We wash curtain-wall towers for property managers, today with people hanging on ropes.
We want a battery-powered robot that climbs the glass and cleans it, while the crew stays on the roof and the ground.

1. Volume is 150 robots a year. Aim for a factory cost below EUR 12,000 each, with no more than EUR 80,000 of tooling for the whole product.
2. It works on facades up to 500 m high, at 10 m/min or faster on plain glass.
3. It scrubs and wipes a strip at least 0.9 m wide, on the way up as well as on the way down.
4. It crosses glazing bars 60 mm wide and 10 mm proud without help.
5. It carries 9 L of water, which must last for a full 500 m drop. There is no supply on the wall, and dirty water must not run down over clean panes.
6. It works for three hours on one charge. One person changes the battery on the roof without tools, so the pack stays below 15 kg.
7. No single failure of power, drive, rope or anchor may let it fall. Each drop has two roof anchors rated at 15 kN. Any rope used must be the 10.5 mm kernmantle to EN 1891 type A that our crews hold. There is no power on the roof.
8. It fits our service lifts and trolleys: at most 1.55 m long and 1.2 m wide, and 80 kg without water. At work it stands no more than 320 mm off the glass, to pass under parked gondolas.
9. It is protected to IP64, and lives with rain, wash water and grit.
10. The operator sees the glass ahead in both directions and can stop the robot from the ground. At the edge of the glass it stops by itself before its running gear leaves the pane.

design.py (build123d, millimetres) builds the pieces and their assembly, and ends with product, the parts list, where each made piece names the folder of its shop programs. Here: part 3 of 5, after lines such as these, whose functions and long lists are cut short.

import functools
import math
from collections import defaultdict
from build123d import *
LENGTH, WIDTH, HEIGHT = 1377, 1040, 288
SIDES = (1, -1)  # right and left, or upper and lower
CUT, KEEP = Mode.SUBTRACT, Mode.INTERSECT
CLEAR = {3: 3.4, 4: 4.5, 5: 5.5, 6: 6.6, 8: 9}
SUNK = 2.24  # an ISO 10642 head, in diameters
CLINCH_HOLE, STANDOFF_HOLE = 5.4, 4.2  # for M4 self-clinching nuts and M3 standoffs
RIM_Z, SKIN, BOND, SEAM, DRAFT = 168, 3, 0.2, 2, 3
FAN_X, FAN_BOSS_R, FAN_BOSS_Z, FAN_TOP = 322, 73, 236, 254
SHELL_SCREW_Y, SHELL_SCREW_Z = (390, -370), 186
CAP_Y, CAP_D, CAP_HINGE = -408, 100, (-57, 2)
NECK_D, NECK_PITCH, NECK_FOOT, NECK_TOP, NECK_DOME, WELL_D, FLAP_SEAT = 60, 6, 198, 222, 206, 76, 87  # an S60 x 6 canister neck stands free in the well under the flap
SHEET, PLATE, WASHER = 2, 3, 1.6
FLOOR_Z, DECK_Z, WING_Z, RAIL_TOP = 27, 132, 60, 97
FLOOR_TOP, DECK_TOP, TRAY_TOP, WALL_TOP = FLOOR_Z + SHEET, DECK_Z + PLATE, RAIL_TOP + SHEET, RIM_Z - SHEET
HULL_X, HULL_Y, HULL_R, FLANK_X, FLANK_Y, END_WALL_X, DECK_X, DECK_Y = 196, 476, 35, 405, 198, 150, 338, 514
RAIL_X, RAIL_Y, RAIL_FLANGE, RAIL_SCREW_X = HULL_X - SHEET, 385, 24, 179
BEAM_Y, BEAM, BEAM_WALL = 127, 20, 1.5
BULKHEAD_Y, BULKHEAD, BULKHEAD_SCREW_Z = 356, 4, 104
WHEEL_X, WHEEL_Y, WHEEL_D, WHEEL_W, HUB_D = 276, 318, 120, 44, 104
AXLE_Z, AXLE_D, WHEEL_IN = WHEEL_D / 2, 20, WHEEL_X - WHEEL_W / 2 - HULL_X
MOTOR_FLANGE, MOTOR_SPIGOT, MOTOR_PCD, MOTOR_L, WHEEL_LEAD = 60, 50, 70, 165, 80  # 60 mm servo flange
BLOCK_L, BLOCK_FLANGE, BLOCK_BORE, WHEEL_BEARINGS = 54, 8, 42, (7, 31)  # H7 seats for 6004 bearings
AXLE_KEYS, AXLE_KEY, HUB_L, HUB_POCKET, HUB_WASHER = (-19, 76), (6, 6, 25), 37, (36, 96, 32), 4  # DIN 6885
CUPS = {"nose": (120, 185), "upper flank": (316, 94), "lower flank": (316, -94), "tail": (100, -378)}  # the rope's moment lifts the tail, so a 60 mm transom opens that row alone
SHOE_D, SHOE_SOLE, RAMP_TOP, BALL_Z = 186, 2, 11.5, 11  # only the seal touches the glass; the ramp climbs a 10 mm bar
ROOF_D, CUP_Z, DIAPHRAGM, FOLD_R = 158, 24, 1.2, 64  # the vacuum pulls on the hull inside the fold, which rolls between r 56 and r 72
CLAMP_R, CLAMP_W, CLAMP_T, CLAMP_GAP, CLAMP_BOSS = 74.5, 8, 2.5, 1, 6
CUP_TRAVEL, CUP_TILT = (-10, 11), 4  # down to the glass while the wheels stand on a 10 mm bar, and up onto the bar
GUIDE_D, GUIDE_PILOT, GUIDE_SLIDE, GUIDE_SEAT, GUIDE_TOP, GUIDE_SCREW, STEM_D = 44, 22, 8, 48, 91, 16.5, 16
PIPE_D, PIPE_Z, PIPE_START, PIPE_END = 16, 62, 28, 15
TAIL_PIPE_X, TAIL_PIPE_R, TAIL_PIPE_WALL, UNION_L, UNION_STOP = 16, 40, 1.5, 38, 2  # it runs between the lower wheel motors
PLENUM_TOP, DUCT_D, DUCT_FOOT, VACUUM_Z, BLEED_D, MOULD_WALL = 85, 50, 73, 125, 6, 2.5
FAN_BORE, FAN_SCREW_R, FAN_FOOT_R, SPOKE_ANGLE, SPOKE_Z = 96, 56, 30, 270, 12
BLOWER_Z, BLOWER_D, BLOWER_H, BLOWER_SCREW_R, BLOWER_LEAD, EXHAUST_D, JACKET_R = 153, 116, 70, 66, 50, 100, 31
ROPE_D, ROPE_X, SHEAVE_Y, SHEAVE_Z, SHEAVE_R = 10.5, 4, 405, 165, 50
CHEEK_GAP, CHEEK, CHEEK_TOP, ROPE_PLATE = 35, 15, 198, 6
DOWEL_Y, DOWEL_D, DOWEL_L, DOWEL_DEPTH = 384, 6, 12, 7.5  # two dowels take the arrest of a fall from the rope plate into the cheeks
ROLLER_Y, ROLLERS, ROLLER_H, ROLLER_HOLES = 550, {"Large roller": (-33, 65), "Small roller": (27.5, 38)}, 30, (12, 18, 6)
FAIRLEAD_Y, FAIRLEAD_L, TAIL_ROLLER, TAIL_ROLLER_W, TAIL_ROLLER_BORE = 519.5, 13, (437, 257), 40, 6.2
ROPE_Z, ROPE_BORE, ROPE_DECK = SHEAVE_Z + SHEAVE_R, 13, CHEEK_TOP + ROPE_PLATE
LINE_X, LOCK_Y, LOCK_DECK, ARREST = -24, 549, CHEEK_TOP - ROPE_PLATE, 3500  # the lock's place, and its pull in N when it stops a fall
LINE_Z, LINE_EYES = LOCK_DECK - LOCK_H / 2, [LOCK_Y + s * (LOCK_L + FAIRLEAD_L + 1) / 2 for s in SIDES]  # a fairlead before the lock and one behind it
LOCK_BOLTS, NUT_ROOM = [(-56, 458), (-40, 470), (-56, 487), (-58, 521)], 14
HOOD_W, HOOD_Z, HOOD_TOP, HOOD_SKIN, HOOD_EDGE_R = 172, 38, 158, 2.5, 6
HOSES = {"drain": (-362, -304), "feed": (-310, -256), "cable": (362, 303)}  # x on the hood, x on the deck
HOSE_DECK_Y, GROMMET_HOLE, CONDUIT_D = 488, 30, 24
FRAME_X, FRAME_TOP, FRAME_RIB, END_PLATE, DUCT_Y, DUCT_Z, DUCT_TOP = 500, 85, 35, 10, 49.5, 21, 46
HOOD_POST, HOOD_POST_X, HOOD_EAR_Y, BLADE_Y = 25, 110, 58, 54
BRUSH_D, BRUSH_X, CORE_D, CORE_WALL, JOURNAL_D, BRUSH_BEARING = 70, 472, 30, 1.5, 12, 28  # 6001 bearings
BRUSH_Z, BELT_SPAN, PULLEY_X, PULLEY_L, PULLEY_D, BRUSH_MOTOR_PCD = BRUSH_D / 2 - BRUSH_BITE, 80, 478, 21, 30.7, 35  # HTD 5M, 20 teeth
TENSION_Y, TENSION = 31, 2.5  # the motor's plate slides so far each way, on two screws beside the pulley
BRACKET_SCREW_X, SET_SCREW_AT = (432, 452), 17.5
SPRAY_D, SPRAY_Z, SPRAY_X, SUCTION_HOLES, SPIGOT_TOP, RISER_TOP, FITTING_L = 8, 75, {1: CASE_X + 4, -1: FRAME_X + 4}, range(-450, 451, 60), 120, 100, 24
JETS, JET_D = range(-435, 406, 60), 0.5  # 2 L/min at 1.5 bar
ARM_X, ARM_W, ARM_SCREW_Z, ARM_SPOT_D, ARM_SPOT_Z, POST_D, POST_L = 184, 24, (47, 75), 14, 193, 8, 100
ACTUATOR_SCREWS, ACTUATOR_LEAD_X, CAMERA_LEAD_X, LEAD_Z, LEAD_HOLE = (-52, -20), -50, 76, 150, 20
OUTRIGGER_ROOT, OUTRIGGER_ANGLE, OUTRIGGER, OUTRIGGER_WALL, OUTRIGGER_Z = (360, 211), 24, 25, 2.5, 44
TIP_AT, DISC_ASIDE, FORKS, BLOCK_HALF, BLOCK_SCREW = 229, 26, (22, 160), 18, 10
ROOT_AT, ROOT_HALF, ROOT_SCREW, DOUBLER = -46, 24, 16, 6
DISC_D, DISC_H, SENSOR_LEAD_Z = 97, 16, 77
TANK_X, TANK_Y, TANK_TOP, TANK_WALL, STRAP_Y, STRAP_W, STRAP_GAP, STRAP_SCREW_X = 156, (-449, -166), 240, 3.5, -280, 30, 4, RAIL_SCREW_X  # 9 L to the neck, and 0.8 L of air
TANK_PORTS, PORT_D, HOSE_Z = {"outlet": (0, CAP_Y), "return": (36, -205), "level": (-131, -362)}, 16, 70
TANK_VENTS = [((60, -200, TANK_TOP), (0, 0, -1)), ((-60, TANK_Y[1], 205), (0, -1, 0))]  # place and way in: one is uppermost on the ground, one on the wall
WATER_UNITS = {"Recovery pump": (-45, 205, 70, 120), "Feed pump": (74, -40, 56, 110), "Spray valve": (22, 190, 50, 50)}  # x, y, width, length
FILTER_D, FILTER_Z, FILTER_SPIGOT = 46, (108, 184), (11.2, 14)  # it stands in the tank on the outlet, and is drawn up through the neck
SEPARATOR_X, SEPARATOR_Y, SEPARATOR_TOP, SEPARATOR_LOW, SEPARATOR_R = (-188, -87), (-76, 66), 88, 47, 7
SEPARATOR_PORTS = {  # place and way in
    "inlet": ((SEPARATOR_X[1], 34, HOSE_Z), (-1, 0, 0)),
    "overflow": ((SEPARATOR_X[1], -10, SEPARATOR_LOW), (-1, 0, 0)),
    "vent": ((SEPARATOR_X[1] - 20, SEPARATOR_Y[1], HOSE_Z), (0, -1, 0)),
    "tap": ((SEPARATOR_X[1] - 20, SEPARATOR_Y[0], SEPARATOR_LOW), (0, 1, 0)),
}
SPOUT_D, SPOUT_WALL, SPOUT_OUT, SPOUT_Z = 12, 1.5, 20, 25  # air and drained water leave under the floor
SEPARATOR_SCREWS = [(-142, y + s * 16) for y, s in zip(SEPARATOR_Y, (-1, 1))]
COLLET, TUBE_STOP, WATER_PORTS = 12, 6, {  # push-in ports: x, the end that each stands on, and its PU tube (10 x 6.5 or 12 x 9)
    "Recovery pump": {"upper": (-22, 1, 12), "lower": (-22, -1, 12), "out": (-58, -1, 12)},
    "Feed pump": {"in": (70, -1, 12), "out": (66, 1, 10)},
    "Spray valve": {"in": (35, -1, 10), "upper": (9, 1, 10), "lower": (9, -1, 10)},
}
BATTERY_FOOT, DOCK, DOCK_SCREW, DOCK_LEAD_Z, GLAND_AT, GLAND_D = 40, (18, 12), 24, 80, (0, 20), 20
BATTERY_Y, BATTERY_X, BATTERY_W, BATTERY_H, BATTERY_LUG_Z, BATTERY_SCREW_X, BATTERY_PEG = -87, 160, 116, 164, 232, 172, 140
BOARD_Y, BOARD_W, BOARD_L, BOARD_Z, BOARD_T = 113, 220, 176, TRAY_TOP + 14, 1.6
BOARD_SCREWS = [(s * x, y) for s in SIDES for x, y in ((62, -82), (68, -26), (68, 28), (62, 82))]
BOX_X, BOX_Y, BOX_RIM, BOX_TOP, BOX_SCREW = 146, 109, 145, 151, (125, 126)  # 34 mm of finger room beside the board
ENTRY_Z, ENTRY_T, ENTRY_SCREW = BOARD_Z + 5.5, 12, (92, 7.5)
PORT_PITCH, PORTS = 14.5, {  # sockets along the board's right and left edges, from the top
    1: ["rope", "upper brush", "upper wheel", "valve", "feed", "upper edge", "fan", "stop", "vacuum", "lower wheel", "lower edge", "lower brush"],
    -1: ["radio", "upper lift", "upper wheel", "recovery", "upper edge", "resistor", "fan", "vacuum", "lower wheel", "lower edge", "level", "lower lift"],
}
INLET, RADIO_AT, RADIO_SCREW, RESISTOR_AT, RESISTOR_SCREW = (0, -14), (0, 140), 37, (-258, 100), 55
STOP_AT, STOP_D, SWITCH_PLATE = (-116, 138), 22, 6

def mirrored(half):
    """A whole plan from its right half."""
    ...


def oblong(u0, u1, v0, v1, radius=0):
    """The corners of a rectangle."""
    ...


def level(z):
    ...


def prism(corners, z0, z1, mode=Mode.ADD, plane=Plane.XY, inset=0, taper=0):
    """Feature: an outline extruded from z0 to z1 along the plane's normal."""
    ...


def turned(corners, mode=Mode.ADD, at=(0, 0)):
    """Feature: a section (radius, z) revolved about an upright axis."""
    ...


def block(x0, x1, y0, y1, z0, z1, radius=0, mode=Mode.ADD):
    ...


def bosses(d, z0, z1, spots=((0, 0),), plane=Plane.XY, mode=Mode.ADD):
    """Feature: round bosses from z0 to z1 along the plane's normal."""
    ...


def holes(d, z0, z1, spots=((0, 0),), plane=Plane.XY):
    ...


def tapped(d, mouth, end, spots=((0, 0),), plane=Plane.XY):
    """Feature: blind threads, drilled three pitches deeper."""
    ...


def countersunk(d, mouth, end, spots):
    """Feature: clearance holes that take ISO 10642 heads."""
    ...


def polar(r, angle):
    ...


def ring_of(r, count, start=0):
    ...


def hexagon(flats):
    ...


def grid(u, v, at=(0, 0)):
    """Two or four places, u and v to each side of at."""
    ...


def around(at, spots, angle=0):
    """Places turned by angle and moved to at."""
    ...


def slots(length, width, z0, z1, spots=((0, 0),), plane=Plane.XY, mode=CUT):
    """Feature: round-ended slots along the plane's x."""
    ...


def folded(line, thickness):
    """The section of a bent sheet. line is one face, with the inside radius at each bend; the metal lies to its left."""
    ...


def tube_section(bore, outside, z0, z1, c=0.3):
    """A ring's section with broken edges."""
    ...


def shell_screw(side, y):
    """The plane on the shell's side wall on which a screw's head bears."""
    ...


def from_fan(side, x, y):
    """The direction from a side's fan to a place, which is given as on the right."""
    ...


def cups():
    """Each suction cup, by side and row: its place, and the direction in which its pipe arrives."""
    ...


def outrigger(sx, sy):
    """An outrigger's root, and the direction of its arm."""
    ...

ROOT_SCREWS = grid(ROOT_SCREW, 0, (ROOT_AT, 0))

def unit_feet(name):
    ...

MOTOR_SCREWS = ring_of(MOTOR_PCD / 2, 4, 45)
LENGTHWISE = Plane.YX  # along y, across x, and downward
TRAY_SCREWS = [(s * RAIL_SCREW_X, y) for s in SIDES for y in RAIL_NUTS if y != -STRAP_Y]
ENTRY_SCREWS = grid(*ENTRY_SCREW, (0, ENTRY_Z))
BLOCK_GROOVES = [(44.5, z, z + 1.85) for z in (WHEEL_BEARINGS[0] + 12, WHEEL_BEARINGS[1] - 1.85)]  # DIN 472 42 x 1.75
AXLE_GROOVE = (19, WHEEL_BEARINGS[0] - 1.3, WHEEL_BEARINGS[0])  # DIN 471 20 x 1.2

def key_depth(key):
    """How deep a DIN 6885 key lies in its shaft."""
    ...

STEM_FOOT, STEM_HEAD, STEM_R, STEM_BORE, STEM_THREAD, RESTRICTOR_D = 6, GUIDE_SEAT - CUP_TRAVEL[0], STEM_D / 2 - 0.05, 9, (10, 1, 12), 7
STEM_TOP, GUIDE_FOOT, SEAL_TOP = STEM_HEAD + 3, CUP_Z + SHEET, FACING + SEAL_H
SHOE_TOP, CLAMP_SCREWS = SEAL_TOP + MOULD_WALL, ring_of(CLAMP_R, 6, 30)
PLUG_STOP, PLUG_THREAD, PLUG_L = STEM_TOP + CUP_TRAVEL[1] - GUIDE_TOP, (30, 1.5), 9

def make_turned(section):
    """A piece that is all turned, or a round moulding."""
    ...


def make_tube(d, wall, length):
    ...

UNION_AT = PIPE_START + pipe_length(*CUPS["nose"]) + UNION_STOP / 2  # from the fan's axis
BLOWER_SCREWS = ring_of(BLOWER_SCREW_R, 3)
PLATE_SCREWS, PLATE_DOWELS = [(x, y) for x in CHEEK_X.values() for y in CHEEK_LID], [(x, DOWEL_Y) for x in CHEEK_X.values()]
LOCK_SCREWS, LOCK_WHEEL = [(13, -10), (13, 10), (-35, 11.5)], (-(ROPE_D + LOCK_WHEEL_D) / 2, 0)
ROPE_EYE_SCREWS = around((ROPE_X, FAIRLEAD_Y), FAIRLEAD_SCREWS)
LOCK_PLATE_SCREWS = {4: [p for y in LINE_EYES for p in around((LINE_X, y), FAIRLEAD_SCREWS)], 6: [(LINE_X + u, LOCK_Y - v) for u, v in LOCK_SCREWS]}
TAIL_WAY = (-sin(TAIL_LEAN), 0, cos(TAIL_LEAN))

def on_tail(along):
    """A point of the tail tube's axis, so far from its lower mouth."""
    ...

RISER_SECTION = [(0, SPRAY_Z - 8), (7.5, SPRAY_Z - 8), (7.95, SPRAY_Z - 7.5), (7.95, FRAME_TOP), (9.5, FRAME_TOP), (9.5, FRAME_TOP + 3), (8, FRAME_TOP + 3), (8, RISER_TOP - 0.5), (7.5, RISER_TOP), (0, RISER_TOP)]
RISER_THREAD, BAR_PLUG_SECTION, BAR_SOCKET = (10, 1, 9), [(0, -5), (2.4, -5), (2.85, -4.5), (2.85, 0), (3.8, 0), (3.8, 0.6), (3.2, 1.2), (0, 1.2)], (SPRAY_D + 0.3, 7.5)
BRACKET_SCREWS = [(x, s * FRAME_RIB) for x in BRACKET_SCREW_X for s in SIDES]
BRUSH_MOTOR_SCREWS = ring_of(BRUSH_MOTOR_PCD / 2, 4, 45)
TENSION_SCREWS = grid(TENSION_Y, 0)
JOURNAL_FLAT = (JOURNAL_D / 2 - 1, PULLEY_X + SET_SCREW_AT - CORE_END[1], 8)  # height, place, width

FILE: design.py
def make_spray_bar():
    with BuildPart() as bar:
        bosses(SPRAY_D, -SPRAY_X[-1], SPRAY_X[1], plane=Plane.YZ)
        holes(SPRAY_D - 2, -SPRAY_X[-1], SPRAY_X[1], plane=Plane.YZ)
        holes(JET_D, -SPRAY_D, 0, [(x, 0) for x in JETS])
        holes(4, 0, SPRAY_D, [(HOSES["feed"][0], 0)])
    return bar.part


def make_bar_plug():
    return make_turned(BAR_PLUG_SECTION)


def make_hose_fitting():
    with BuildPart() as fitting:
        turned([(3, -7), (5, -7), (5, 0), (8, 0), (8, FITTING_L - 4), (6.5, FITTING_L - 4), (6.5, FITTING_L - 2), (8, FITTING_L - 2), (8, FITTING_L), (5, FITTING_L), (5, 5), (3, 5)])
        prism(hexagon(17), 0, 5)
        holes(6, -7, 5)
    return fitting.part


def make_spray_riser():
    with BuildPart() as riser:
        turned(RISER_SECTION)
        holes(4, SPRAY_Z, RISER_TOP)
        holes(9, RISER_TOP - RISER_THREAD[2] - 3, RISER_TOP)
        holes(RISER_THREAD[0], RISER_TOP - RISER_THREAD[2], RISER_TOP)
        holes(SPRAY_D + 0.1, -10, 10, [(0, SPRAY_Z)], Plane.YZ)
    return riser.part

def make_drain_yoke():
    """Leads from the lower duct to the hose. Its upper leg is a solid foot."""
    top = FRAME_TOP + 12
    with BuildPart() as yoke:
        with BuildLine(Plane.YZ) as path:
            FilletPolyline((-DUCT_Y, DUCT_TOP), (-DUCT_Y, top), (DUCT_Y, top), (DUCT_Y, DUCT_TOP), radius=14)
        with BuildSketch(level(DUCT_TOP)):
            with Locations((0, -DUCT_Y)):
                Circle(7.5)
        sweep(path=path.wire())
        bosses(10.8, DUCT_TOP - 3, DUCT_TOP, grid(0, DUCT_Y))
        turned([(0, top), (6.5, top), (6.5, SPIGOT_TOP - 12), (4.8, SPIGOT_TOP - 12), (4.8, SPIGOT_TOP - 2), (4.4, SPIGOT_TOP), (0, SPIGOT_TOP)])
        with BuildLine(Plane.YZ) as passage:
            FilletPolyline((-DUCT_Y, DUCT_TOP), (-DUCT_Y, top), (5, top), radius=14)
        with BuildSketch(level(DUCT_TOP)):
            with Locations((0, -DUCT_Y)):
                Circle(4)
        sweep(path=passage.wire(), mode=CUT)
        holes(8, DUCT_TOP - 3, DUCT_TOP, [(0, -DUCT_Y)])
        holes(6.5, top, SPIGOT_TOP)
    return yoke.part


def make_motor_bracket():
    """A foot with two ears, between which the motor lies."""
    z, half = BRUSH_Z + BELT_SPAN, TENSION_Y + 10
    with BuildPart() as bracket:
        prism(folded([(BRACKET_SCREW_X[0] - 8, FRAME_TOP), (BRUSH_X, FRAME_TOP, 4), (BRUSH_X, z + 8)], PLATE), -half, half, plane=Plane.XZ)
        prism(mirrored([(half, FRAME_TOP), (half, z + 8, 6)]), 0, WIDTH, KEEP, Plane.YZ)
        block(BRUSH_X - 12, FRAME_X, -22, 22, FRAME_TOP, HOOD_TOP, 3, CUT)
        holes(CLEAR[4], FRAME_TOP, FRAME_TOP + PLATE, BRACKET_SCREWS)
        holes(CLINCH_HOLE, BRUSH_X - PLATE, BRUSH_X, around((0, z), TENSION_SCREWS), Plane.YZ)
    return bracket.part


def make_motor_plate():
    """Screwed to the motor's face; it slides on the bracket's ears to tension the belt."""
    with BuildPart() as plate:
        prism(mirrored([(17, -19, 5), (TENSION_Y + 8, -9, 4), (TENSION_Y + 8, 9, 4), (17, 19, 5)]), 0, PLATE)
        holes(22.3, 0, PLATE)
        holes(CLEAR[4], 0, PLATE, BRUSH_MOTOR_SCREWS)
        slots(CLEAR[4] + 2 * TENSION, CLEAR[4], -PLATE, 0, grid(0, TENSION_Y), LENGTHWISE)
    return plate.part


def make_brush_motor():
    """From its face, along -z; the lead leaves toward +y."""
    with BuildPart() as motor:
        turned([(0, -128), (19, -128), (21, -126), (21, -44), (20, -44), (20, -42), (21, -42), (21, 0), (11, 0), (11, 2), (6.05, 2), (6.05, -12), (0, -12)])
        bosses(12, -25, -15, [(0, HOSES["cable"][0] - BRUSH_X)], Plane.XZ)
        holes(4, -10, 0, BRUSH_MOTOR_SCREWS)
    return motor.part


def make_brush_motor_shaft():
    high, at = JOURNAL_FLAT[0], PULLEY_X + SET_SCREW_AT - BRUSH_X
    with BuildPart() as shaft:
        bosses(JOURNAL_D, -12, 28)
        block(high, 10, -10, 10, at - 8, 28, mode=CUT)
    return shaft.part


def make_pulley(on_motor):
    """One flange each: the motor's toward the motor and the brush's toward its hub, so that the belt slides on from the end."""
    flange = 0 if on_motor else 12.5
    with BuildPart() as pulley:
        bosses(PULLEY_D, 0, 14)
        holes(3, 0, 14, ring_of(PULLEY_D / 2 - 0.6, 20))
        bosses(36, flange, flange + 1.5)
        bosses(24, 14, PULLEY_L)
        holes(JOURNAL_D, 0, PULLEY_L)
        holes(4, 0, 13, [(0, SET_SCREW_AT)], Plane.YZ)
    return pulley.part


def make_belt():
    """Its teeth are left off"""
    with BuildPart() as belt:
        slots(BELT_SPAN + PULLEY_D + 3.6, PULLEY_D + 3.6, 2.5, 11.5, mode=Mode.ADD)
        slots(BELT_SPAN + PULLEY_D, PULLEY_D, 0, 12)
    return belt.part


def make_grommet():
    """Snaps into the deck or the hood, and holds the end of a conduit."""
    r = GROMMET_HOLE / 2
    return make_turned([(CONDUIT_D / 2, -6), (r - 0.5, -6), (r + 1, -PLATE), (r, -PLATE), (r, 0), (20, 0), (20, 6, 3), (15, 8), (14.5, 14), (CONDUIT_D / 2, 14)])


def make_lead_grommet():
    r = LEAD_HOLE / 2
    return make_turned([(r - 2.5, 2), (r + 2.5, 2, 1), (r + 2.5, 0), (r, 0), (r, -SHEET), (r + 2.5, -SHEET), (r + 2.5, -SHEET - 2, 1), (r - 2.5, -SHEET - 2)])


# Outriggers

DISC_SECTION = [(0, 0), (DISC_D / 2 - 6, 0), (DISC_D / 2, 6), (DISC_D / 2, DISC_H - 4), (DISC_D / 2 - 4, DISC_H), (0, DISC_H)]
DISC_SCREWS = grid(BLOCK_SCREW, 0, (0, DISC_ASIDE))
FORK_HALF, FORK_R = OUTRIGGER / 2 - OUTRIGGER_WALL, 5.5
DOUBLER_SCREWS = around(OUTRIGGER_ROOT, ROOT_SCREWS, 90 - OUTRIGGER_ANGLE)


def make_outrigger_arm():
    half, x0, x1 = OUTRIGGER / 2, ROOT_AT - ROOT_HALF, TIP_AT + BLOCK_HALF
    with BuildPart() as arm:
        block(x0, x1, -half, half, -half, half)
        block(x0, x1, -FORK_HALF, FORK_HALF, -FORK_HALF, FORK_HALF, mode=CUT)
        block(x0 - 10, FORKS[0], -FORK_HALF, FORK_HALF, -half, half, FORK_R, CUT)
        block(FORKS[1], x1 + 10, -FORK_HALF, FORK_HALF, -half, half, FORK_R, CUT)
    return arm.part


def make_fork_block(height, half, screw):
    """Welded into a fork; screws enter from below."""
    with BuildPart() as filler:
        block(-half, half, -FORK_HALF, FORK_HALF, 0, height)
        tapped(6, 0, 16, grid(screw, 0))
    return filler.part


def make_root_doubler(turned_over):
    """Carries an outrigger's moment to the cross beam and the wall. Its screws are sunk, as a cup lies under them"""
    with BuildPart() as doubler:
        block(310, 375, BEAM_Y + BEAM / 2 + 2, FLANK_Y - SHEET - 2, 0, DOUBLER, 4)
        countersunk(6, *((DOUBLER, 0) if turned_over else (0, DOUBLER)), DOUBLER_SCREWS)
    return doubler.part


def make_outrigger_disc():
    with BuildPart() as disc:
        turned(DISC_SECTION)
        holes(12, 0, DISC_H)  # M12 x 1 for the sensor
        holes(CLEAR[6], 0, DISC_H, DISC_SCREWS)
    return disc.part


def make_edge_sensor():
    """Looks down; its collar stands on z = 0, and the lead leaves toward +x."""
    z = SENSOR_LEAD_Z - OUTRIGGER_Z
    with BuildPart() as sensor:
        turned([(0, -DISC_H), (6, -DISC_H), (6, z - 9), (7.5, z - 9), (7.5, z + 6, 3), (0, z + 6)])
        prism(hexagon(17), 0, 4)
        bosses(8, 0, 16, [(0, z)], Plane.YZ)
    return sensor.part


# Water, battery and controller


def tank_body(inset):
    (y0, y1), x = TANK_Y, TANK_X - inset
    with BuildPart() as body:
        prism([(y0, TRAY_TOP, 16), (-345, TRAY_TOP, 20), (-323, TRAY_TOP + 10, 20), (-301, TRAY_TOP, 20), (y1, TRAY_TOP, 16), (y1, TANK_TOP, 16), (-335, TANK_TOP, 30), (-366, 192, 16), (y0, 192, 16)], -x, x, plane=Plane.YZ, inset=inset)
        fillet([e for face in body.faces().filter_by(Axis.X) for e in face.edges()], 12 - inset)
        prism(oblong(-40, 40, TRAY_TOP + 4, TRAY_TOP + 40, 14), 280, 366, plane=Plane.XZ, inset=inset)  # a gutter through the floor's rib, so that it drains
        turned([(0, 150), (NECK_D / 2 - inset, 150), (NECK_D / 2 - inset, NECK_DOME - inset, 7 - inset), (0, NECK_DOME - inset)], at=(0, CAP_Y))
        fillet(body.edges(Select.NEW), 2 + inset)
    return body.part


def make_tank():
    with BuildPart() as tank:
        add(tank_body(0))
        add(tank_body(TANK_WALL), mode=CUT)
        holes(NECK_D + 2, NECK_FOOT, NECK_DOME, [(0, CAP_Y)])
        holes(PORT_D, RAIL_TOP, TRAY_TOP + 10, TANK_PORTS.values())
        for at, inward in TANK_VENTS:
            holes(PORT_D, -1, 10, plane=Plane(at, z_dir=inward))
    return tank.part


def make_tank_neck():
    """Spin-welded on the tank's stub."""
    r, spigot = NECK_D / 2, NECK_D / 2 - TANK_WALL - 0.3
    return make_turned([(24, NECK_FOOT - 3), (spigot, NECK_FOOT - 3), (spigot, NECK_FOOT), (r + 2, NECK_FOOT), (r + 2, NECK_FOOT + 3), (r, NECK_FOOT + 3), (r, NECK_TOP), (24, NECK_TOP)])


def make_tank_cap():
    """Its gasket lies on the neck's rim, at z = 0; a bar on top turns it."""
    r = NECK_D / 2
    with BuildPart() as cap:
        turned([(0, 0), (r, 0), (r, -16), (r + 3.5, -16), (r + 3.5, 3, 2), (0, 3)])
        block(-26, 26, -3, 3, 3, 16, 2.5)
    return cap.part


def make_tank_strap():
    x, foot = TANK_X + 1, STRAP_SCREW_X + 7
    with BuildPart() as strap:
        prism(folded([(-foot, TRAY_TOP), (-x, TRAY_TOP, SHEET), (-x, TANK_TOP + STRAP_GAP, SHEET), (x, TANK_TOP + STRAP_GAP, SHEET), (x, TRAY_TOP, SHEET), (foot, TRAY_TOP)], SHEET), -STRAP_W / 2, STRAP_W / 2, plane=Plane.XZ)
        holes(CLEAR[5], TRAY_TOP, TRAY_TOP + SHEET, grid(STRAP_SCREW_X, 0))
    return strap.part


def make_strap_pad(length):
    """Drawn free: the strap squeezes it by a third."""
    with BuildPart() as pad:
        block(-length / 2, length / 2, -STRAP_W / 2, STRAP_W / 2, 0, 1.5 * STRAP_GAP, 3)
    return pad.part


def make_tank_pad():
    """Bears the tank's weight when the robot hangs on the wall."""
    with BuildPart() as pad:
        block(-120, 120, -13, 13, 0, HULL_Y - SHEET + TANK_Y[0], 3)
    return pad.part


BARBED_STEM = [(10, -4), (10, -2), (6.3, -2), (6.3, 6), (6.9, 6), (5.6, 9)]  # it swells its bush by 15% of the wall


def make_tank_bush():
    """Lines a port; the tank's outside is z = 0."""
    r = PORT_D / 2
    return make_turned([(6, -2), (11, -2), (11, 0), (r, 0), (r, TANK_WALL + 0.3), (r + 0.8, TANK_WALL + 0.3), (r - 0.5, 6), (6, 6)])


def make_tank_breather():
    """Lets air follow the water's level; under water, its float shuts it."""
    return make_turned([(2, -16), (10, -16, 2), *BARBED_STEM[1:], (2, 9)])


def make_tank_elbow(spigot=0):
    """Pushed into a bush; its push-in port points to +y. The outlet's has a spigot for the filter."""
    z, top = HOSE_Z - TRAY_TOP, BARBED_STEM[-1][1]
    with BuildPart() as elbow:
        turned([(0, z - 7), (7, z - 7), (7, -4), *BARBED_STEM, (0, top)])
        bosses(FILTER_SPIGOT[0], 0, top + spigot)
        holes(8, z - 4, top + spigot)
        bosses(19, -COLLET - 10, -4, [(0, z)], Plane.XZ)
        holes(7.5, -TUBE_STOP, 0, [(0, z)], Plane.XZ)
        holes(12, -COLLET - 10, -TUBE_STOP, [(0, z)], Plane.XZ)
    return elbow.part


def make_filter():
    """A pleated cartridge. The tank's cap holds it down by its handle."""
    (low, high), r = FILTER_Z, FILTER_D / 2
    with BuildPart() as cartridge:
        prism([polar(r - 0.5 - 11 * (k % 2), 7.5 * k) for k in range(48)], low, high)
        for z in (low, high - 3):
            bosses(FILTER_D, z, z + 3)
        turned([(0, high), (4, high), (4, NECK_TOP - 5), (9, NECK_TOP - 4), (9, NECK_TOP - 0.5, 1), (0, NECK_TOP - 0.5)])
        holes(FILTER_SPIGOT[0], low, high - 3)
    return cartridge.part


def separator_body(inset):
    with BuildPart() as body:
        prism(oblong(*SEPARATOR_X, *SEPARATOR_Y), FLOOR_TOP + inset, SEPARATOR_TOP - inset, inset=inset)
        fillet(body.edges(), SEPARATOR_R - inset)
    return body.part


def make_separator():
    """On the wall the air rises through it at 0.14 m/s to the vent, grit settles in the 0.3 L under the overflow, and the water falls 170 mm to the tank.
    On the ground it lies under the tank, which drains through it and flushes the grit out by the tap."""
    with BuildPart() as separator:
        add(separator_body(0))
        add(separator_body(TANK_WALL), mode=CUT)
        for at, inward in SEPARATOR_PORTS.values():
            holes(PORT_D, -1, 10, plane=Plane(at, z_dir=inward))
    return separator.part


def make_separator_strap():
    (x, near), (_, far), y0, y1, top = *SEPARATOR_SCREWS, SEPARATOR_Y[0] - 1, SEPARATOR_Y[1] + 1, SEPARATOR_TOP + STRAP_GAP
    with BuildPart() as strap:
        prism(folded([(near - 8, FLOOR_TOP), (y0, FLOOR_TOP, SHEET), (y0, top, SHEET), (y1, top, SHEET), (y1, FLOOR_TOP, SHEET), (far + 8, FLOOR_TOP)], SHEET), x - STRAP_W / 2, x + STRAP_W / 2, plane=Plane.YZ)
        holes(CLINCH_HOLE, FLOOR_TOP, FLOOR_TOP + SHEET, SEPARATOR_SCREWS)
    return strap.part


def make_air_vent():
    """Pushed into a bush; its push-in port points to +y. Its float shuts it when the separator is full."""
    with BuildPart() as vent:
        turned([(0, -SPOUT_OUT - 11), (13, -SPOUT_OUT - 11, 3), (13, -4), *BARBED_STEM, (0, 9)])
        bosses(19, -2 * COLLET, 0, [(0, -SPOUT_OUT)], Plane.XZ)
        holes(9, -SPOUT_OUT - 5, 9)
        holes(8.5, -COLLET, 0, [(0, -SPOUT_OUT)], Plane.XZ)
        holes(SPOUT_D, -2 * COLLET, -COLLET, [(0, -SPOUT_OUT)], Plane.XZ)
    return vent.part


def make_vent_pipe():
    return make_tube(SPOUT_D, SPOUT_WALL, HOSE_Z - COLLET - SPOUT_Z)


def make_drain_tap():
    """Pushed into a bush, and drawn shut; its spout points to +y. Its wing is turned through the tray's window."""
    spout = [(0, -SPOUT_OUT)]
    with BuildPart() as tap:
        turned([(0, -SPOUT_OUT - 11), (11, -SPOUT_OUT - 11, 3), (11, -4), *BARBED_STEM, (0, 9)])
        bosses(SPOUT_D, SPOUT_Z - SEPARATOR_LOW, 26, spout, Plane.XZ)
        slots(30, 6, 26, 40, spout, Plane.XZ, Mode.ADD)
        holes(9, -12, 9)
        holes(9, SPOUT_Z - SEPARATOR_LOW, -7, spout, Plane.XZ)
    return tap.part


def make_level_switch():
    return make_turned([(0, -12), (6, -12), (6, -4), *BARBED_STEM, (0, 15)])


def make_water_unit(name):
    """A pump or valve: a foot, a round body, and a block with push-in ports at each end."""
    x, _, width, length = WATER_UNITS[name]
    z = HOSE_Z - FLOOR_TOP
    with BuildPart() as unit:
        block(-width / 2, width / 2, -length / 2, length / 2, 0, 12, 4)
        bosses(46, 4 - length / 2, length / 2 - 4, [(0, 32)], Plane.XZ)
        for end in SIDES:
            prism(oblong(2 - width / 2, width / 2 - 2, 4, 58, 8), end * (length / 2 - 9) - 9, end * (length / 2 - 9) + 9, plane=Plane.XZ)
        for at, end, tube in WATER_PORTS[name].values():
            bosses(tube + 7, -end * length / 2, -end * (length / 2 + COLLET), [(at - x, z)], Plane.XZ)
            holes(tube, -end * (length / 2 - TUBE_STOP), -end * (length / 2 + COLLET), [(at - x, z)], Plane.XZ)
        holes(4, 0, 10, unit_feet(name))
    return unit.part


def make_battery():
    """Its pegs find the tray first; then the plug in its foot meets the dock."""
    lug, half, (x, y) = BATTERY_LUG_Z - TRAY_TOP, BATTERY_W / 2, DOCK
    with BuildPart() as battery:
        block(-BATTERY_X, BATTERY_X, -half, half, 0, BATTERY_H, 8)
        block(-BATTERY_SCREW_X - 6, BATTERY_SCREW_X + 6, -15, 15, lug, lug + 4, 4)
        for at in grid(BATTERY_PEG, 0):
            turned([(0, -24), (2.5, -24), (6, -16), (6, 0), (0, 0)], at=at)
        holes(CLEAR[4], lug, lug + 4, grid(BATTERY_SCREW_X, 0))
        block(-55, 55, -32, 32, BATTERY_H - 22, BATTERY_H, 10, CUT)
        block(-55, 55, -8, 8, BATTERY_H - 7, BATTERY_H)  # handle
        block(-x - 6, x + 6, -DOCK_SCREW - 9, DOCK_SCREW + 9, 0, 6, 4, CUT)
        block(-x - 0.3, x + 0.3, -y - 0.3, y + 0.3, 0, 18.5, 3, CUT)
    return battery.part


def make_battery_dock():
    x, y = DOCK
    with BuildPart() as dock:
        block(-x, x, -y, y, DOCK_LEAD_Z - 7 - TRAY_TOP, 18, 3)
        chamfer(dock.faces().sort_by(Axis.Z)[-1].edges(), 2)
        block(-x - 4, x + 4, -DOCK_SCREW - 7, DOCK_SCREW + 7, 0, PLATE, 4)
        holes(CLEAR[4], 0, PLATE, grid(0, DOCK_SCREW))
    return dock.part


def make_thumb_screw():
    with BuildPart() as screw:
        turned([*shank(4, 10), (4, 0), (4, 6), (8, 6), (8, 9.5), (0, 9.5)])
        holes(1, 6, 9.5, ring_of(8.1, 24))
    return screw.part


def make_gland():
    """Hangs under z = 0."""
    with BuildPart() as gland:
        turned([(0, -18), (11.5, -18, 4), (11.5, 0), (GLAND_D / 2, 0), (GLAND_D / 2, 8), (0, 8)])
        for z in (-13, -3):
            prism(hexagon(24), z, z + 3)
        holes(11, -18, 0)
        holes(15, -10, 8)
    return gland.part


def make_battery_bracket():
    x, foot = BATTERY_X + 1, RAIL_SCREW_X + 9
    with BuildPart() as bracket:
        prism(folded([(BATTERY_SCREW_X + 8, BATTERY_LUG_Z), (x, BATTERY_LUG_Z, SHEET), (x, TRAY_TOP, SHEET), (foot, TRAY_TOP)], SHEET), -50, 50, plane=Plane.XZ)
        prism(mirrored([(50, TRAY_TOP), (50, TRAY_TOP + 20), (18, BATTERY_LUG_Z - 20), (18, BATTERY_LUG_Z)]), 0, WIDTH, KEEP, Plane.YZ)
        holes(CLEAR[4], TRAY_TOP, TRAY_TOP + SHEET, grid(0, BATTERY_FOOT, (RAIL_SCREW_X, 0)))
        holes(CLINCH_HOLE, BATTERY_LUG_Z - SHEET, BATTERY_LUG_Z, [(BATTERY_SCREW_X, 0)])
    return bracket.part


def port_y(side, name):
    """Where a socket lies along the board's edge."""
    return PORT_PITCH * ((len(PORTS[side]) - 1) / 2 - PORTS[side].index(name))


def make_controller():
    with BuildPart() as board:
        block(-BOARD_W / 2, BOARD_W / 2, -BOARD_L / 2, BOARD_L / 2, 0, BOARD_T)
        holes(3.2, 0, BOARD_T, BOARD_SCREWS)
        holes(3, 0, BOARD_T, [(s * (BOARD_W / 2 - u), port_y(s, name) + v) for s in SIDES for name in PORTS[s] for u, v in SOCKET_PEGS[SOCKETS[name.split()[-1]][0]]])
    return board.part


def make_box_wall():
    """Half of the control box's wall. The halves are seam-welded to each other and to the tray."""
    with BuildPart() as wall:
        prism(folded([(0, -BOX_Y), (BOX_X, -BOX_Y, SHEET), (BOX_X, BOX_Y, SHEET), (0, BOX_Y)], SHEET), TRAY_TOP, BOX_RIM)
        prism(oblong(-84.5, 84.5, ENTRY_Z - 9, ENTRY_Z + 9, 3), BOX_X - SHEET, BOX_X, CUT, Plane.YZ)
        holes(CLINCH_HOLE, BOX_X - SHEET, BOX_X, ENTRY_SCREWS, Plane.YZ)
    return wall.part


def make_control_box():
    """The box's lid. Its four feet stand on the tray when the gasket is squeezed by a third; it lifts off over the plugs."""
    x, y, foot, inner = BOX_X + 8, BOX_Y + 8, BOX_SCREW[1] + 7, 2 * SHEET + 1
    with BuildPart() as box:
        prism(folded([(foot, TRAY_TOP + SHEET), (y, TRAY_TOP + SHEET, SHEET), (y, BOX_TOP, SHEET), (-y, BOX_TOP, SHEET), (-y, TRAY_TOP + SHEET, SHEET), (-foot, TRAY_TOP + SHEET)], SHEET), inner - x, x - inner, plane=Plane.YZ)
        prism(folded([(x, BOX_TOP - 14), (x, BOX_TOP, SHEET), (-x, BOX_TOP, SHEET), (-x, BOX_TOP - 14)], SHEET), inner - y, y - inner, plane=Plane.XZ)
        prism(oblong(18 - BOX_SCREW[0], BOX_SCREW[0] - 18, 0, BOX_TOP - 14, 6), -LENGTH, LENGTH, CUT, Plane.XZ)
        holes(CLEAR[5], TRAY_TOP, TRAY_TOP + SHEET, grid(*BOX_SCREW))
        holes(CLINCH_HOLE, BOX_TOP - SHEET, BOX_TOP, grid(0, RADIO_SCREW, (RADIO_AT[0], RADIO_AT[1] - BOARD_Y)))
    return box.part


def make_lid_gasket():
    """Closed-cell foam, drawn free."""
    with BuildPart() as gasket:
        for out, mode in ((4, Mode.ADD), (-6, CUT)):
            block(-BOX_X - out, BOX_X + out, -BOX_Y - out, BOX_Y + out, 0, 1.5 * (BOX_TOP - SHEET - BOX_RIM), 4, mode)
    return gasket.part


def make_cable_entry(side):
    """Half of a split frame, which closes a window of the box round its cables. They run along x, between the halves at z = 0."""
    half, (y, z) = ENTRY_T / 2, ENTRY_SCREW
    with BuildPart() as entry:
        prism([(-y - 6, 0), (y + 6, 0), (y + 6, 2 * z, 4), (-y - 6, 2 * z, 4)], -half, half, plane=Plane.YZ)
        for name in PORTS[side]:
            holes(CABLE_D[SOCKETS[name.split()[-1]][4]], -half, half, [(port_y(side, name), 0)], Plane.YZ)
        holes(CLEAR[4], -half, half, grid(y, 0, (0, z)), Plane.YZ)
    return entry.part


def make_module(length, width, height, screw):
    """A potted module with two ears."""
    with BuildPart() as module:
        block(-length / 2, length / 2, -width / 2, width / 2, 0, height, 3)
        block(-7, 7, -screw - 6, screw + 6, 0, PLATE, 4)
        holes(CLEAR[4], 0, PLATE, grid(0, screw))
    return module.part


def make_vacuum_sensor():
    with BuildPart() as sensor:
        turned([(0, -9), (5, -9), (5, 0), (8, 0), (8, 20), (4, 24), (0, 24)])
        holes(3, -9, 0)
    return sensor.part


def make_switch_plate():
    with BuildPart() as plate:
        block(-34, 34, -22, 22, 0, SWITCH_PLATE, 8)
        holes(STOP_D + 0.3, 0, SWITCH_PLATE)
    return plate.part


def make_stop_button():
    return make_turned([(0, -40), (9, -40), (9, -22), (STOP_D / 2, -22), (STOP_D / 2, 0), (15, 0), (15, 5, 3), (0, 5)])


# Standard parts


def shank(d, length):
    return [(0, -length), (0.4 * d, -length), (d / 2, 0.1 * d - length), (d / 2, 0)]


def make_button_screw(d, length):
    head, high = {3: 5.7, 4: 7.6, 5: 9.5, 6: 10.5, 8: 14}[d], 0.55 * d
    with BuildPart() as screw:
        turned([*shank(d, length), (head / 2, 0), (head / 2, 0.2 * high), (0.4 * head, 0.65 * high), (0.4 * d, high), (0, high)])
        prism(hexagon(0.62 * d), 0.2 * d, high, CUT)
    return screw.part


def make_cap_screw(d, length):
    head = {4: 7, 5: 8.5, 6: 10}[d]
    with BuildPart() as screw:
        turned([*shank(d, length), (head / 2, 0), (head / 2, 0.9 * d), (head / 2 - 0.1 * d, d), (0, d)])
        prism(hexagon(d - 1), 0.45 * d, d, CUT)
    return screw.part


def make_sunk_screw(d, length):
    with BuildPart() as screw:
        turned([*shank(d, length)[:-1], (d / 2, (1 - SUNK) * d / 2), (SUNK * d / 2, 0), (0, 0)])
        prism(hexagon(2 * d / 3), -0.4 * d, 0, CUT)
    return screw.part


def make_shoulder_screw(length):
    """ISO 7379, 8 mm with M6; the shoulder ends at z = 0."""
    with BuildPart() as screw:
        turned([*shank(6, 11), (POST_D / 2, 0), (POST_D / 2, length), (6.5, length), (6.5, length + 5), (6, length + 5.5), (0, length + 5.5)])
        prism(hexagon(4), length + 2.2, length + 5.5, CUT)
    return screw.part


def make_set_screw():
    with BuildPart() as screw:
        turned([*shank(4, 6), (0, 0)])
        prism(hexagon(2), -2.5, 0, CUT)
    return screw.part


def make_nut(d, flats, height):
    with BuildPart() as nut:
        prism(hexagon(flats), 0, height)
        holes(d, 0, height)
    return nut.part


def make_hood_post():
    with BuildPart() as post:
        prism(hexagon(7), 0, HOOD_POST)
        bosses(4, -7, 0)
        holes(4, HOOD_POST - 10, HOOD_POST)
    return post.part


def make_clinch_nut():
    return make_turned([(2, -0.9), (CLINCH_HOLE / 2, -0.9), (CLINCH_HOLE / 2, 0), (3.95, 0), (3.95, 2), (2, 2)])


def make_standoff():
    return make_turned(oblong(1.5, STANDOFF_HOLE / 2, 0, BOARD_Z - RAIL_TOP))


def make_ring(bore, outside, width):
    return make_turned(tube_section(bore, outside, 0, width))


def make_pin(d, length):
    return make_turned([(0, 0), *tube_section(0, d, 0, length)[1:5], (0, length)])


EXTERNAL_CIRCLIP_T = 1.2  # ring thickness
EXTERNAL_CIRCLIP_LUG = 4  # height of the lugs, across the ring
EXTERNAL_CIRCLIP_B = 2.6  # ring's width opposite the gap
EXTERNAL_CIRCLIP_HOLE = 2  # plier holes
EXTERNAL_CIRCLIP_WIDE = 4  # width of a lug, along the ring
EXTERNAL_CIRCLIP_GROOVE = 19  # groove diameter
EXTERNAL_CIRCLIP_GAP = 3.6  # gap between the lugs, fitted


def make_external_circlip_ring():
    inner = EXTERNAL_CIRCLIP_GROOVE / 2  # it sits on the groove's floor
    across = EXTERNAL_CIRCLIP_GAP / 2 + EXTERNAL_CIRCLIP_WIDE / 2  # from the middle to a plier hole
    with BuildPart() as ring:
        with BuildSketch() as flat:
            with Locations((0, 0.2 * EXTERNAL_CIRCLIP_B)):
                Circle(inner + 0.8 * EXTERNAL_CIRCLIP_B)  # off centre: the ring thins towards its lugs
            with Locations((-across, -0.6 * inner), (across, -0.6 * inner)):
                Rectangle(EXTERNAL_CIRCLIP_WIDE, inner + EXTERNAL_CIRCLIP_LUG, align=(Align.CENTER, Align.MAX))
            Circle(inner + EXTERNAL_CIRCLIP_LUG, mode=Mode.INTERSECT)
            Circle(inner, mode=Mode.SUBTRACT)
            Rectangle(EXTERNAL_CIRCLIP_GAP, inner + 2 * EXTERNAL_CIRCLIP_LUG, align=(Align.CENTER, Align.MAX), mode=Mode.SUBTRACT)
            fillet(flat.vertices(), 0.15 * EXTERNAL_CIRCLIP_B)
            down = math.sqrt((inner + EXTERNAL_CIRCLIP_LUG - EXTERNAL_CIRCLIP_HOLE) ** 2 - across**2)
            with Locations((-across, -down), (across, -down)):
                Circle(EXTERNAL_CIRCLIP_HOLE / 2, mode=Mode.SUBTRACT)  # for the pliers
        extrude(amount=EXTERNAL_CIRCLIP_T)
    return ring.part


INTERNAL_CIRCLIP_T = 1.75  # ring thickness
INTERNAL_CIRCLIP_LUG = 5.9  # height of the lugs, across the ring
INTERNAL_CIRCLIP_B = 4.1  # ring's width opposite the gap
INTERNAL_CIRCLIP_HOLE = 2.5  # plier holes
INTERNAL_CIRCLIP_GROOVE = 44.5  # groove diameter
INTERNAL_CIRCLIP_GAP = 7.1  # gap between the lugs, fitted


def make_internal_circlip_ring():
    outer = INTERNAL_CIRCLIP_GROOVE / 2  # it presses on the groove's floor
    reach, across = outer - INTERNAL_CIRCLIP_LUG + INTERNAL_CIRCLIP_HOLE, INTERNAL_CIRCLIP_GAP / 2 + INTERNAL_CIRCLIP_HOLE  # a plier hole from the middle of the ring, and of the gap
    turn = math.asin(across / reach)
    with BuildPart() as ring:
        with BuildSketch() as flat:
            Circle(outer + INTERNAL_CIRCLIP_B)
            with Locations((0, -0.2 * INTERNAL_CIRCLIP_B)):
                Circle(outer - 0.8 * INTERNAL_CIRCLIP_B, mode=Mode.SUBTRACT)  # off centre: the ring thins towards its lugs
            with Locations(Location((0, 0, 0), (0, 0, math.degrees(turn)))):
                with Locations((-INTERNAL_CIRCLIP_GAP / 4, -outer)):
                    Rectangle(2 * INTERNAL_CIRCLIP_HOLE + INTERNAL_CIRCLIP_GAP / 2, 2 * INTERNAL_CIRCLIP_LUG)
            mirror(about=Plane.YZ)
            Circle(outer, mode=Mode.INTERSECT)
            Rectangle(INTERNAL_CIRCLIP_GAP, 2 * outer, align=(Align.CENTER, Align.MAX), mode=Mode.SUBTRACT)
            fillet(flat.vertices(), 0.2 * INTERNAL_CIRCLIP_B)
            with Locations(*[(side * across, -reach * math.cos(turn)) for side in (-1, 1)]):
                Circle(INTERNAL_CIRCLIP_HOLE / 2, mode=Mode.SUBTRACT)  # for the pliers
        extrude(amount=INTERNAL_CIRCLIP_T)
    return ring.part


def make_o_ring(bore, cord):
    with BuildPart() as ring:
        Torus((bore + cord) / 2, cord / 2)
    return ring.part


def make_key(width, height, length):
    with BuildPart() as key:
        slots(length, width, 0, height, mode=Mode.ADD)
    return key.part


# Assembly: each copy gets its place, its body and its step here

UP, DOWN, RIGHT, LEFT, AHEAD, ASTERN = (0, 0, 1), (0, 0, -1), (1, 0, 0), (-1, 0, 0), (0, 1, 0), (0, -1, 0)
END, SIDE = {1: "upper", -1: "lower"}, {1: "right", -1: "left"}
places, bodies, order, joins, joints, stops, springs, slings, couples, drives, tyres = defaultdict(list), defaultdict(list, frame=[]), [], [], [], [], [], [], [], [], []
known = {}  # the copies that cables and hoses reach


def aim(at, z, x=None):
    return Plane(at, x_dir=x, z_dir=z).location


def way(place, local=UP):
    """A direction of a placed piece, in the robot's frame."""
    return list((place * Pos(local)).position - place.position)


def flipped(sx, sy, z0, z1):
    """Lays a flat piece, drawn for the upper right, into another corner."""
    return aim((0, 0, z0 if sx == sy else z1), (0, 0, sx * sy), (sx, 0, 0))


def put(piece, place, body="frame"):
    places[piece].append(place)
    bodies[body].append(f"{piece}-{len(places[piece])}")
    return bodies[body][-1]


def fit(steps, copies, side=None, travel=300, **more):
    """One step of the order."""
    steps.append({"put": [copies] if isinstance(copies, str) else copies, **({"from": list(side), "travel": travel} if side else {}), **more})
    return copies


def fit_group(steps, name, group, side=None, travel=300, **more):
    steps.append({"group": name, "steps": group})
    fit(steps, "@" + name, side, travel, **more)


def fasten(steps, piece, spots, z, side=UP, place=Pos(), body="frame", travel=40):
    """Screws or nuts whose heads bear at z and look toward side, in the frame of place. Threads in metal get medium threadlocker."""
    return fit(steps, [put(piece, place * aim((u, v, z), side), body) for u, v in spots], way(place, side), travel)


def join(copies, other, how):
    joins.extend([copy, other, how] for copy in ([copies] if isinstance(copies, str) else copies))
    return copies


def joint(name, kind, on, at, axis, **more):
    joints.append({"name": name, "type": kind, "on": on, "moves": name, "at": list(at), "axis": list(axis), **more})
    return name


def stop(name, at, *between):
    stops.append({"joint": name, "at": at, "between": list(between)})


def bearing(steps, size, place, side, seat, body, on="frame"):
    inner, outer = fit(steps, [put(f"Bearing {size} inner ring", place, body), put(f"Bearing {size} outer ring", place, on)], side, 70)
    join(outer, seat, "press")  # metal seats are H7 and shafts k5, both drawn at nominal size; shoulders, clips and flanges locate the rings
    return inner

def build_hull():
    floor = known["floor"] = fit(order, put("Floor", Pos(0, 0, FLOOR_Z)))
    beams = join(fit(order, [put("Cross beam", Pos(0, s * BEAM_Y, FLOOR_TOP + BEAM / 2)) for s in SIDES], UP), floor, "weld")
    ends = join(fit(order, [put(f"{END[s].title()} end wall", aim((0, s * (HULL_Y - 1) + 1, 0), ASTERN, RIGHT)) for s in SIDES], UP), floor, "weld")
    bulkhead, walls = join(fit(order, put("Bulkhead", aim((0, BULKHEAD_Y, 0), ASTERN, RIGHT)), UP), floor, "weld"), {}
    for s in SIDES:
        turn, group = Rot(0, 0, 90 - 90 * s), []
        rail = known["rail", s] = join(fit(group, put("Rail", turn)), floor, "weld")
        join(fasten(group, "Clinch nut", [p for p in TRAY_SCREWS if p[0] * s > 0], RAIL_TOP - SHEET, DOWN), rail, "press")
        fit_group(order, f"{SIDE[s]} rail", group, UP)
        join([bulkhead, *beams], rail, "weld")
        walls[s] = known["wall", s] = fit(order, put(f"{SIDE[s].title()} wall", turn), UP)
        join([floor, rail, *ends], walls[s], "weld")
    for sy in SIDES:
        deck = fit(order, put("Deck", flipped(1, sy, DECK_Z, DECK_TOP)), (0, sy, 0))
        join(deck, f"{END[sy].title()} end wall-1", "weld")
        for sx in SIDES:
            join(fit(order, put("Root doubler" if sx == sy else "Mirrored doubler", flipped(sx, sy, FLOOR_TOP, FLOOR_TOP + DOUBLER)), UP), floor, "weld")
            wing = join(fit(order, put("Wing wall", flipped(sx, sy, WING_Z + SHEET, DECK_Z)), DOWN), deck, "weld")
            join([deck, wing, join(fit(order, put("Wing floor", flipped(sx, sy, WING_Z, WING_Z + SHEET)), DOWN), wing, "weld")], walls[sx], "weld")
    for s in SIDES:
        rim = join(fit(order, put("Rim", flipped(s, 1, WALL_TOP, RIM_Z)), UP), walls[s], "weld")
        for y in SHELL_SCREW_Y:
            place = shell_screw(s, y).offset(-SKIN).location
            tab = join(fit(order, put("Shell tab", place), UP), rim, "weld")
            join(fasten(order, "Clinch nut", [(0, 0)], -SHEET, DOWN, place), tab, "press")


def fit_pipe(steps, name, side, angle, reach):
    """A straight pipe goes into the plenum."""
    pipe = put(name, Pos(side * FAN_X, 0, 0) * aim((*polar(PIPE_START, angle), PIPE_Z), (*polar(1, angle), 0)))
    return join(fit(steps, pipe, path=[[*polar(reach, angle), 0], [0, 0, 200]]), known["plenum", side], "glue")


def fit_guide(steps, pipe, side, row):
    """A cup's guide slides onto its pipe."""
    at, angle = cups()[side, row]
    known["guide", side, row] = join(fit(steps, put("Cup guide", Pos(*at, 0) * Rot(0, 0, angle)), path=[[*polar(GUIDE_SLIDE, angle), 0], [0, 0, 220]]), pipe, "press")


def build_suction(side):
    centre, group, angle = Pos(side * FAN_X, 0, 0), [], from_fan(side, *CUPS["nose"])
    known["plenum", side] = fit(group, put("Plenum", centre * Rot(0, 0, 90 - 90 * side)))
    for row in ("upper flank", "lower flank"):
        fit_guide(group, fit_pipe(group, "Short pipe", side, from_fan(side, *CUPS[row]), 30), side, row)
    fit_group(order, f"{SIDE[side]} plenum", group, UP)
    fasten(order, "Button screw M4x12", grid(FAN_FOOT_R, 0), FLOOR_Z, DOWN, centre)
    fit_guide(order, fit_pipe(order, "Long pipe", side, angle, 200), side, "nose")
    pipe, place = fit_pipe(order, "Long pipe", side, -angle, 200), centre * aim((*polar(UNION_AT, -angle), PIPE_Z), (*polar(1, -angle), 0))
    known["union", side] = join(fit(order, put("Pipe union", place), path=off_union(side)), pipe, "press")


def off_union(side):
    return [[*polar(UNION_L / 2, -from_fan(side, *CUPS["nose"])), 0], [0, 0, 200]]


def build_tail_pipe(side):
    """It goes in after the wheel motors."""
    pipe = put("Tail pipe", flipped(side, 1, PIPE_Z, PIPE_Z))
    fit_guide(order, join(fit(order, pipe, path=off_union(side)), known["union", side], "press"), side, "tail")


def build_blower(side):
    """It overhangs the tray, and goes in after it."""
    centre, fan = Pos(side * FAN_X, 0, 0), joint(f"{SIDE[side]} fan", "hinge", "frame", (side * FAN_X, 0, BLOWER_Z + 40), UP)
    group, turn, foot = [], centre * Rot(0, 0, 90 - 90 * side), centre * Pos(0, 0, BLOWER_Z) * Rot(0, 0, 45 * side - 90)
    duct = join(fit(group, put("Fan duct", turn)), known["plenum", side], "glue")
    flange = join(fit(group, put("Fan flange", foot * Pos(0, 0, -PLATE)), UP), duct, "weld")
    join(fasten(group, "Clinch nut", BLOWER_SCREWS, -PLATE, DOWN, foot), flange, "press")
    known["vacuum", side] = join(fit(group, put("Vacuum sensor", turn * aim((-DUCT_D / 2, 0, VACUUM_Z), LEFT)), (-side, 0, 0)), duct, "glue")
    fit_group(order, f"{fan} duct", group, UP)
    blower = fit(order, [put("Fan stator", foot), put("Fan rotor", foot, fan)], UP)
    fasten(order, "Button screw M4x10", BLOWER_SCREWS, 4, UP, foot, travel=90)
    join(fit(order, put("Exhaust seal", foot * Pos(0, 0, BLOWER_H)), UP), blower[0], "glue")
    known["fan", side] = outlet(blower[0], (foot * Pos(-EXHAUST_D / 2, 0, BLOWER_LEAD)).position, way(foot, LEFT))
    drives.append({"joint": fan, "by": blower, "rated": 0.1, "peak": 0.25, "speed": 180000})


def build_cup(number, side, row):
    """The stem goes in from above. Plate, diaphragm, shoe and seal are built on the bench, and hung under the floor as one."""
    ((x, y), angle), group, pad = cups()[side, row], [], []
    cup, place = joint(f"cup {number}", "slide", "frame", (x, y, GUIDE_SEAT), UP, range=list(CUP_TRAVEL), holds_by="load"), Pos(x, y, 0) * Rot(0, 0, angle)  # below 0, the wheels stand on a bar
    shoe = joint(f"shoe {number}", "ball", cup, (x, y, BALL_Z), UP, range={"tilt": [-CUP_TILT, CUP_TILT], "lean": [-CUP_TILT, CUP_TILT], "turn": [-1, 1]}, after={cup: 5.3}, holds_by="load")
    stem = fit(order, put("Cup stem", place, cup), UP)
    spring = fit(order, put("Cup spring", place * Pos(0, 0, STEM_TOP)), UP)
    springs.append({"copy": spring, "from": ["frame", [x, y, GUIDE_TOP - PLUG_L]], "to": [cup, [x, y, STEM_TOP]]})
    stop(cup, CUP_TRAVEL[0], stem, known["guide", side, row])
    stop(cup, CUP_TRAVEL[1], stem, fit(order, put("Guide plug", place * Pos(0, 0, GUIDE_TOP)), UP))
    plate = fit(group, put("Cup plate", place * Pos(0, 0, CUP_Z)))
    diaphragm = fit(group, put("Cup diaphragm", place), DOWN, 40)
    slings.append([join(diaphragm, plate, "overmould"), "frame", shoe])
    saucer = fit(group, put("Cup shoe", place, shoe), DOWN, 40)
    for half in (place, place * Rot(0, 0, 180)):
        fit(group, put("Cup clamp", half * Pos(0, 0, SHOE_TOP + CLAMP_GAP), shoe), path=[[0, 0, 6], way(half, (0, SHOE_D / 2, 0))])
    fasten(group, "Sunk screw M3x6", CLAMP_SCREWS, SEAL_TOP, DOWN, place, shoe)
    seal = join(fit(pad, put("Cup seal", place, shoe)), saucer, "glue")  # self-adhesive, so that it peels out when worn
    join(fit(pad, put("Seal facing", place, shoe), DOWN), seal, "glue")
    fit_group(group, f"seal {number} and facing", pad, DOWN, 40)
    fit_group(order, f"{cup} unit", group, DOWN, 40)
    fasten(order, "Button screw M4x16", grid(0, GUIDE_SCREW), CUP_Z, DOWN, place)
    fit(order, put("Restrictor", place * Pos(0, 0, STEM_FOOT), cup), DOWN, 40)


def build_wheel(sx, sy):
    wheel = joint(f"{END[sy]} {SIDE[sx]} wheel", "hinge", "frame", (sx * WHEEL_X, sy * WHEEL_Y, AXLE_Z), RIGHT)
    place, out, inward, group = aim((sx * HULL_X, sy * WHEEL_Y, AXLE_Z), (sx, 0, 0), (0, -sy, 0)), (sx, 0, 0), (-sx, 0, 0), []

    def at(z):
        return place * Pos(0, 0, z)

    housing = fit(group, put("Bearing block", place))
    fit(group, [put("Bore circlip", at(BLOCK_GROOVES[0][1])), put("Bore circlip", at(BLOCK_GROOVES[1][2] - 1.75))], out, 70)
    rings = [bearing(group, 6004, at(z), side, housing, wheel) for z, side in zip(WHEEL_BEARINGS, (inward, out))]
    join(fit(group, put("Axle seal", at(BLOCK_L - 8)), out), housing, "press")
    axle = fit(group, put("Axle", place, wheel), out)
    join(rings, axle, "press")
    fit(group, put("Shaft circlip", at(AXLE_GROOVE[2] - 1.2), wheel), inward, 70)
    join(fit(group, [put("Key 6x6", place * aim((AXLE_D / 2 - key_depth(AXLE_KEY), 0, z), RIGHT, UP), wheel) for z in AXLE_KEYS], (0, -sy, 0), 40), axle, "press")  # N9 keyseats, drawn at nominal size
    fit_group(order, f"{wheel} bearing", group, out, 100)
    case = aim(at(-2 * SHEET).position, out, UP if sy > 0 else AHEAD)
    motor = fit(order, [put("Wheel motor", case), put("Wheel motor output", at(-2 * SHEET - 35), wheel)], path=[[-sx * 39, 0, 0], [0, 0, 220]])
    fasten(order, "Cap screw M5x20", MOTOR_SCREWS, BLOCK_FLANGE, UP, place)
    group = []
    hub, tyre = fit(group, put("Hub", at(WHEEL_IN), wheel)), put("Tyre", at(WHEEL_IN), wheel)
    join(fit(group, tyre, out), hub, "glue")
    fit_group(order, f"{wheel} and tyre", group, out, 100)
    fasten(order, "Hub washer", [(0, 0)], WHEEL_IN + HUB_L, UP, place, wheel)
    fasten(order, "Button screw M8x20", [(0, 0)], WHEEL_IN + HUB_L + HUB_WASHER, UP, place, wheel)
    known[f"{END[sy]} wheel", sx] = outlet(motor[0], (case * Pos(MOTOR_FLANGE / 2 + 8, 0, -WHEEL_LEAD)).position, way(case, RIGHT))
    tyres.append([wheel, tyre])
    drives.append({"joint": wheel, "by": motor, "rated": 15, "peak": 30, "speed": 192, "brake": True})


def build_outrigger(sx, sy):
    (root, angle), group = outrigger(sx, sy), []
    place = Pos(*root, 0) * Rot(0, 0, angle)
    arm = known["outrigger", sx, sy] = fit(group, put("Outrigger arm", place * Pos(0, 0, OUTRIGGER_Z + OUTRIGGER / 2)))
    join(fit(group, [put("Root block", place * Pos(ROOT_AT, 0, FLOOR_TOP + DOUBLER)), put("Tip block", place * Pos(TIP_AT, 0, OUTRIGGER_Z))], UP), arm, "weld")
    disc = place * Pos(TIP_AT, -sx * sy * DISC_ASIDE, OUTRIGGER_Z - DISC_H) * Rot(0, 0, 90 - 90 * sx * sy)
    fit(group, put("Outrigger disc", disc), DOWN)
    fasten(group, "Washer M6", DISC_SCREWS, 0, DOWN, disc)
    fasten(group, "Button screw M6x30", DISC_SCREWS, -WASHER, DOWN, disc)
    known[f"{END[sy]} edge", sx] = fit(group, put("Edge sensor", aim(disc.position + (0, 0, DISC_H), UP, (-sx, 0, 0))), UP)
    fit_group(order, f"{END[sy]} {SIDE[sx]} outrigger", group, way(place, RIGHT))
    fasten(order, "Sunk screw M6x20", ROOT_SCREWS, FLOOR_TOP, DOWN, place)


def build_rope_lock(steps):
    """The safety line's lock and fairleads hang from their plate, which is bolted under the rope plate."""
    group, seat = [], aim((LINE_X, LOCK_Y, LOCK_DECK), DOWN, RIGHT)
    wheel = joint("lock wheel", "hinge", "frame", (LINE_X + LOCK_WHEEL[0], LOCK_Y, LINE_Z), UP)
    fit(group, put("Lock plate", Pos(0, 0, LOCK_DECK)))
    fit(group, [put("Rope lock", seat), put("Rope lock wheel", seat * Pos(*LOCK_WHEEL), wheel)], DOWN)
    fasten(group, "Sunk screw M6x16", LOCK_PLATE_SCREWS[6], CHEEK_TOP)
    fit(group, [put("Fairlead", aim((LINE_X, y, LOCK_DECK), DOWN, RIGHT)) for y in LINE_EYES], DOWN)
    fasten(group, "Sunk screw M4x12", LOCK_PLATE_SCREWS[4], CHEEK_TOP)
    fit_group(steps, "rope lock and fairleads", group, DOWN)
    fasten(steps, "Button screw M6x20", LOCK_BOLTS, ROPE_DECK)
    fasten(steps, "Nut M6", LOCK_BOLTS, LOCK_DECK, DOWN)


def build_rope_entry(steps):
    """The plate over the cheeks, with all that the two ropes pass on their way in and out."""
    group, weldment, deck = [], [], Pos(0, 0, ROPE_DECK)
    fit(group, put("Rope plate", Pos(0, 0, CHEEK_TOP)))
    bridge = fit(weldment, put("Rope guide", deck))
    stripper = fit(weldment, put("Stripper", aim((ROPE_X, 0, 0), RIGHT, AHEAD)), DOWN)
    tube = fit(weldment, put("Tail tube", aim(on_tail(0), TAIL_WAY)), AHEAD)
    ears = fit(weldment, [put("Roller ear", aim((s * (TAIL_ROLLER_W + PLATE) / 2, 0, 0), RIGHT, AHEAD)) for s in SIDES], UP)
    join([stripper, tube, *ears], bridge, "weld")  # TIG
    fit_group(group, "rope guide and stripper", weldment, UP)
    fit(group, put("Tail roller", aim((-TAIL_ROLLER_W / 2, *TAIL_ROLLER), RIGHT), joint("tail roller", "hinge", "frame", (0, *TAIL_ROLLER), RIGHT)), UP)
    join(ears, fit(group, put("Tail pin", aim((-25, *TAIL_ROLLER), RIGHT)), RIGHT), "press")
    fit(group, put("Fairlead", deck * Pos(ROPE_X, FAIRLEAD_Y, 0)), UP)
    fasten(group, "Sunk screw M4x12", ROPE_EYE_SCREWS, CHEEK_TOP, DOWN)
    for name, (x, _) in ROLLERS.items():
        fit(group, put(name, deck * Pos(x, ROLLER_Y, 0.1), joint(name.lower(), "hinge", "frame", (x, ROLLER_Y, ROPE_DECK), UP)), UP)
        fit(group, put("Roller axle", deck * Pos(x, ROLLER_Y, 0)), UP)
    fasten(group, "Nut M6", [(x, ROLLER_Y) for x, _ in ROLLERS.values()], CHEEK_TOP, DOWN)
    build_rope_lock(group)
    fit_group(steps, "rope entry", group, AHEAD)
    for s, dowel in zip(SIDES, fasten(steps, "Plate dowel", PLATE_DOWELS, ROPE_DECK - DOWEL_L)):
        join(dowel, f"{SIDE[s].title()} cheek-1", "press")
    fasten(steps, "Cap screw M5x20", PLATE_SCREWS, ROPE_DECK + PLATE, travel=90)
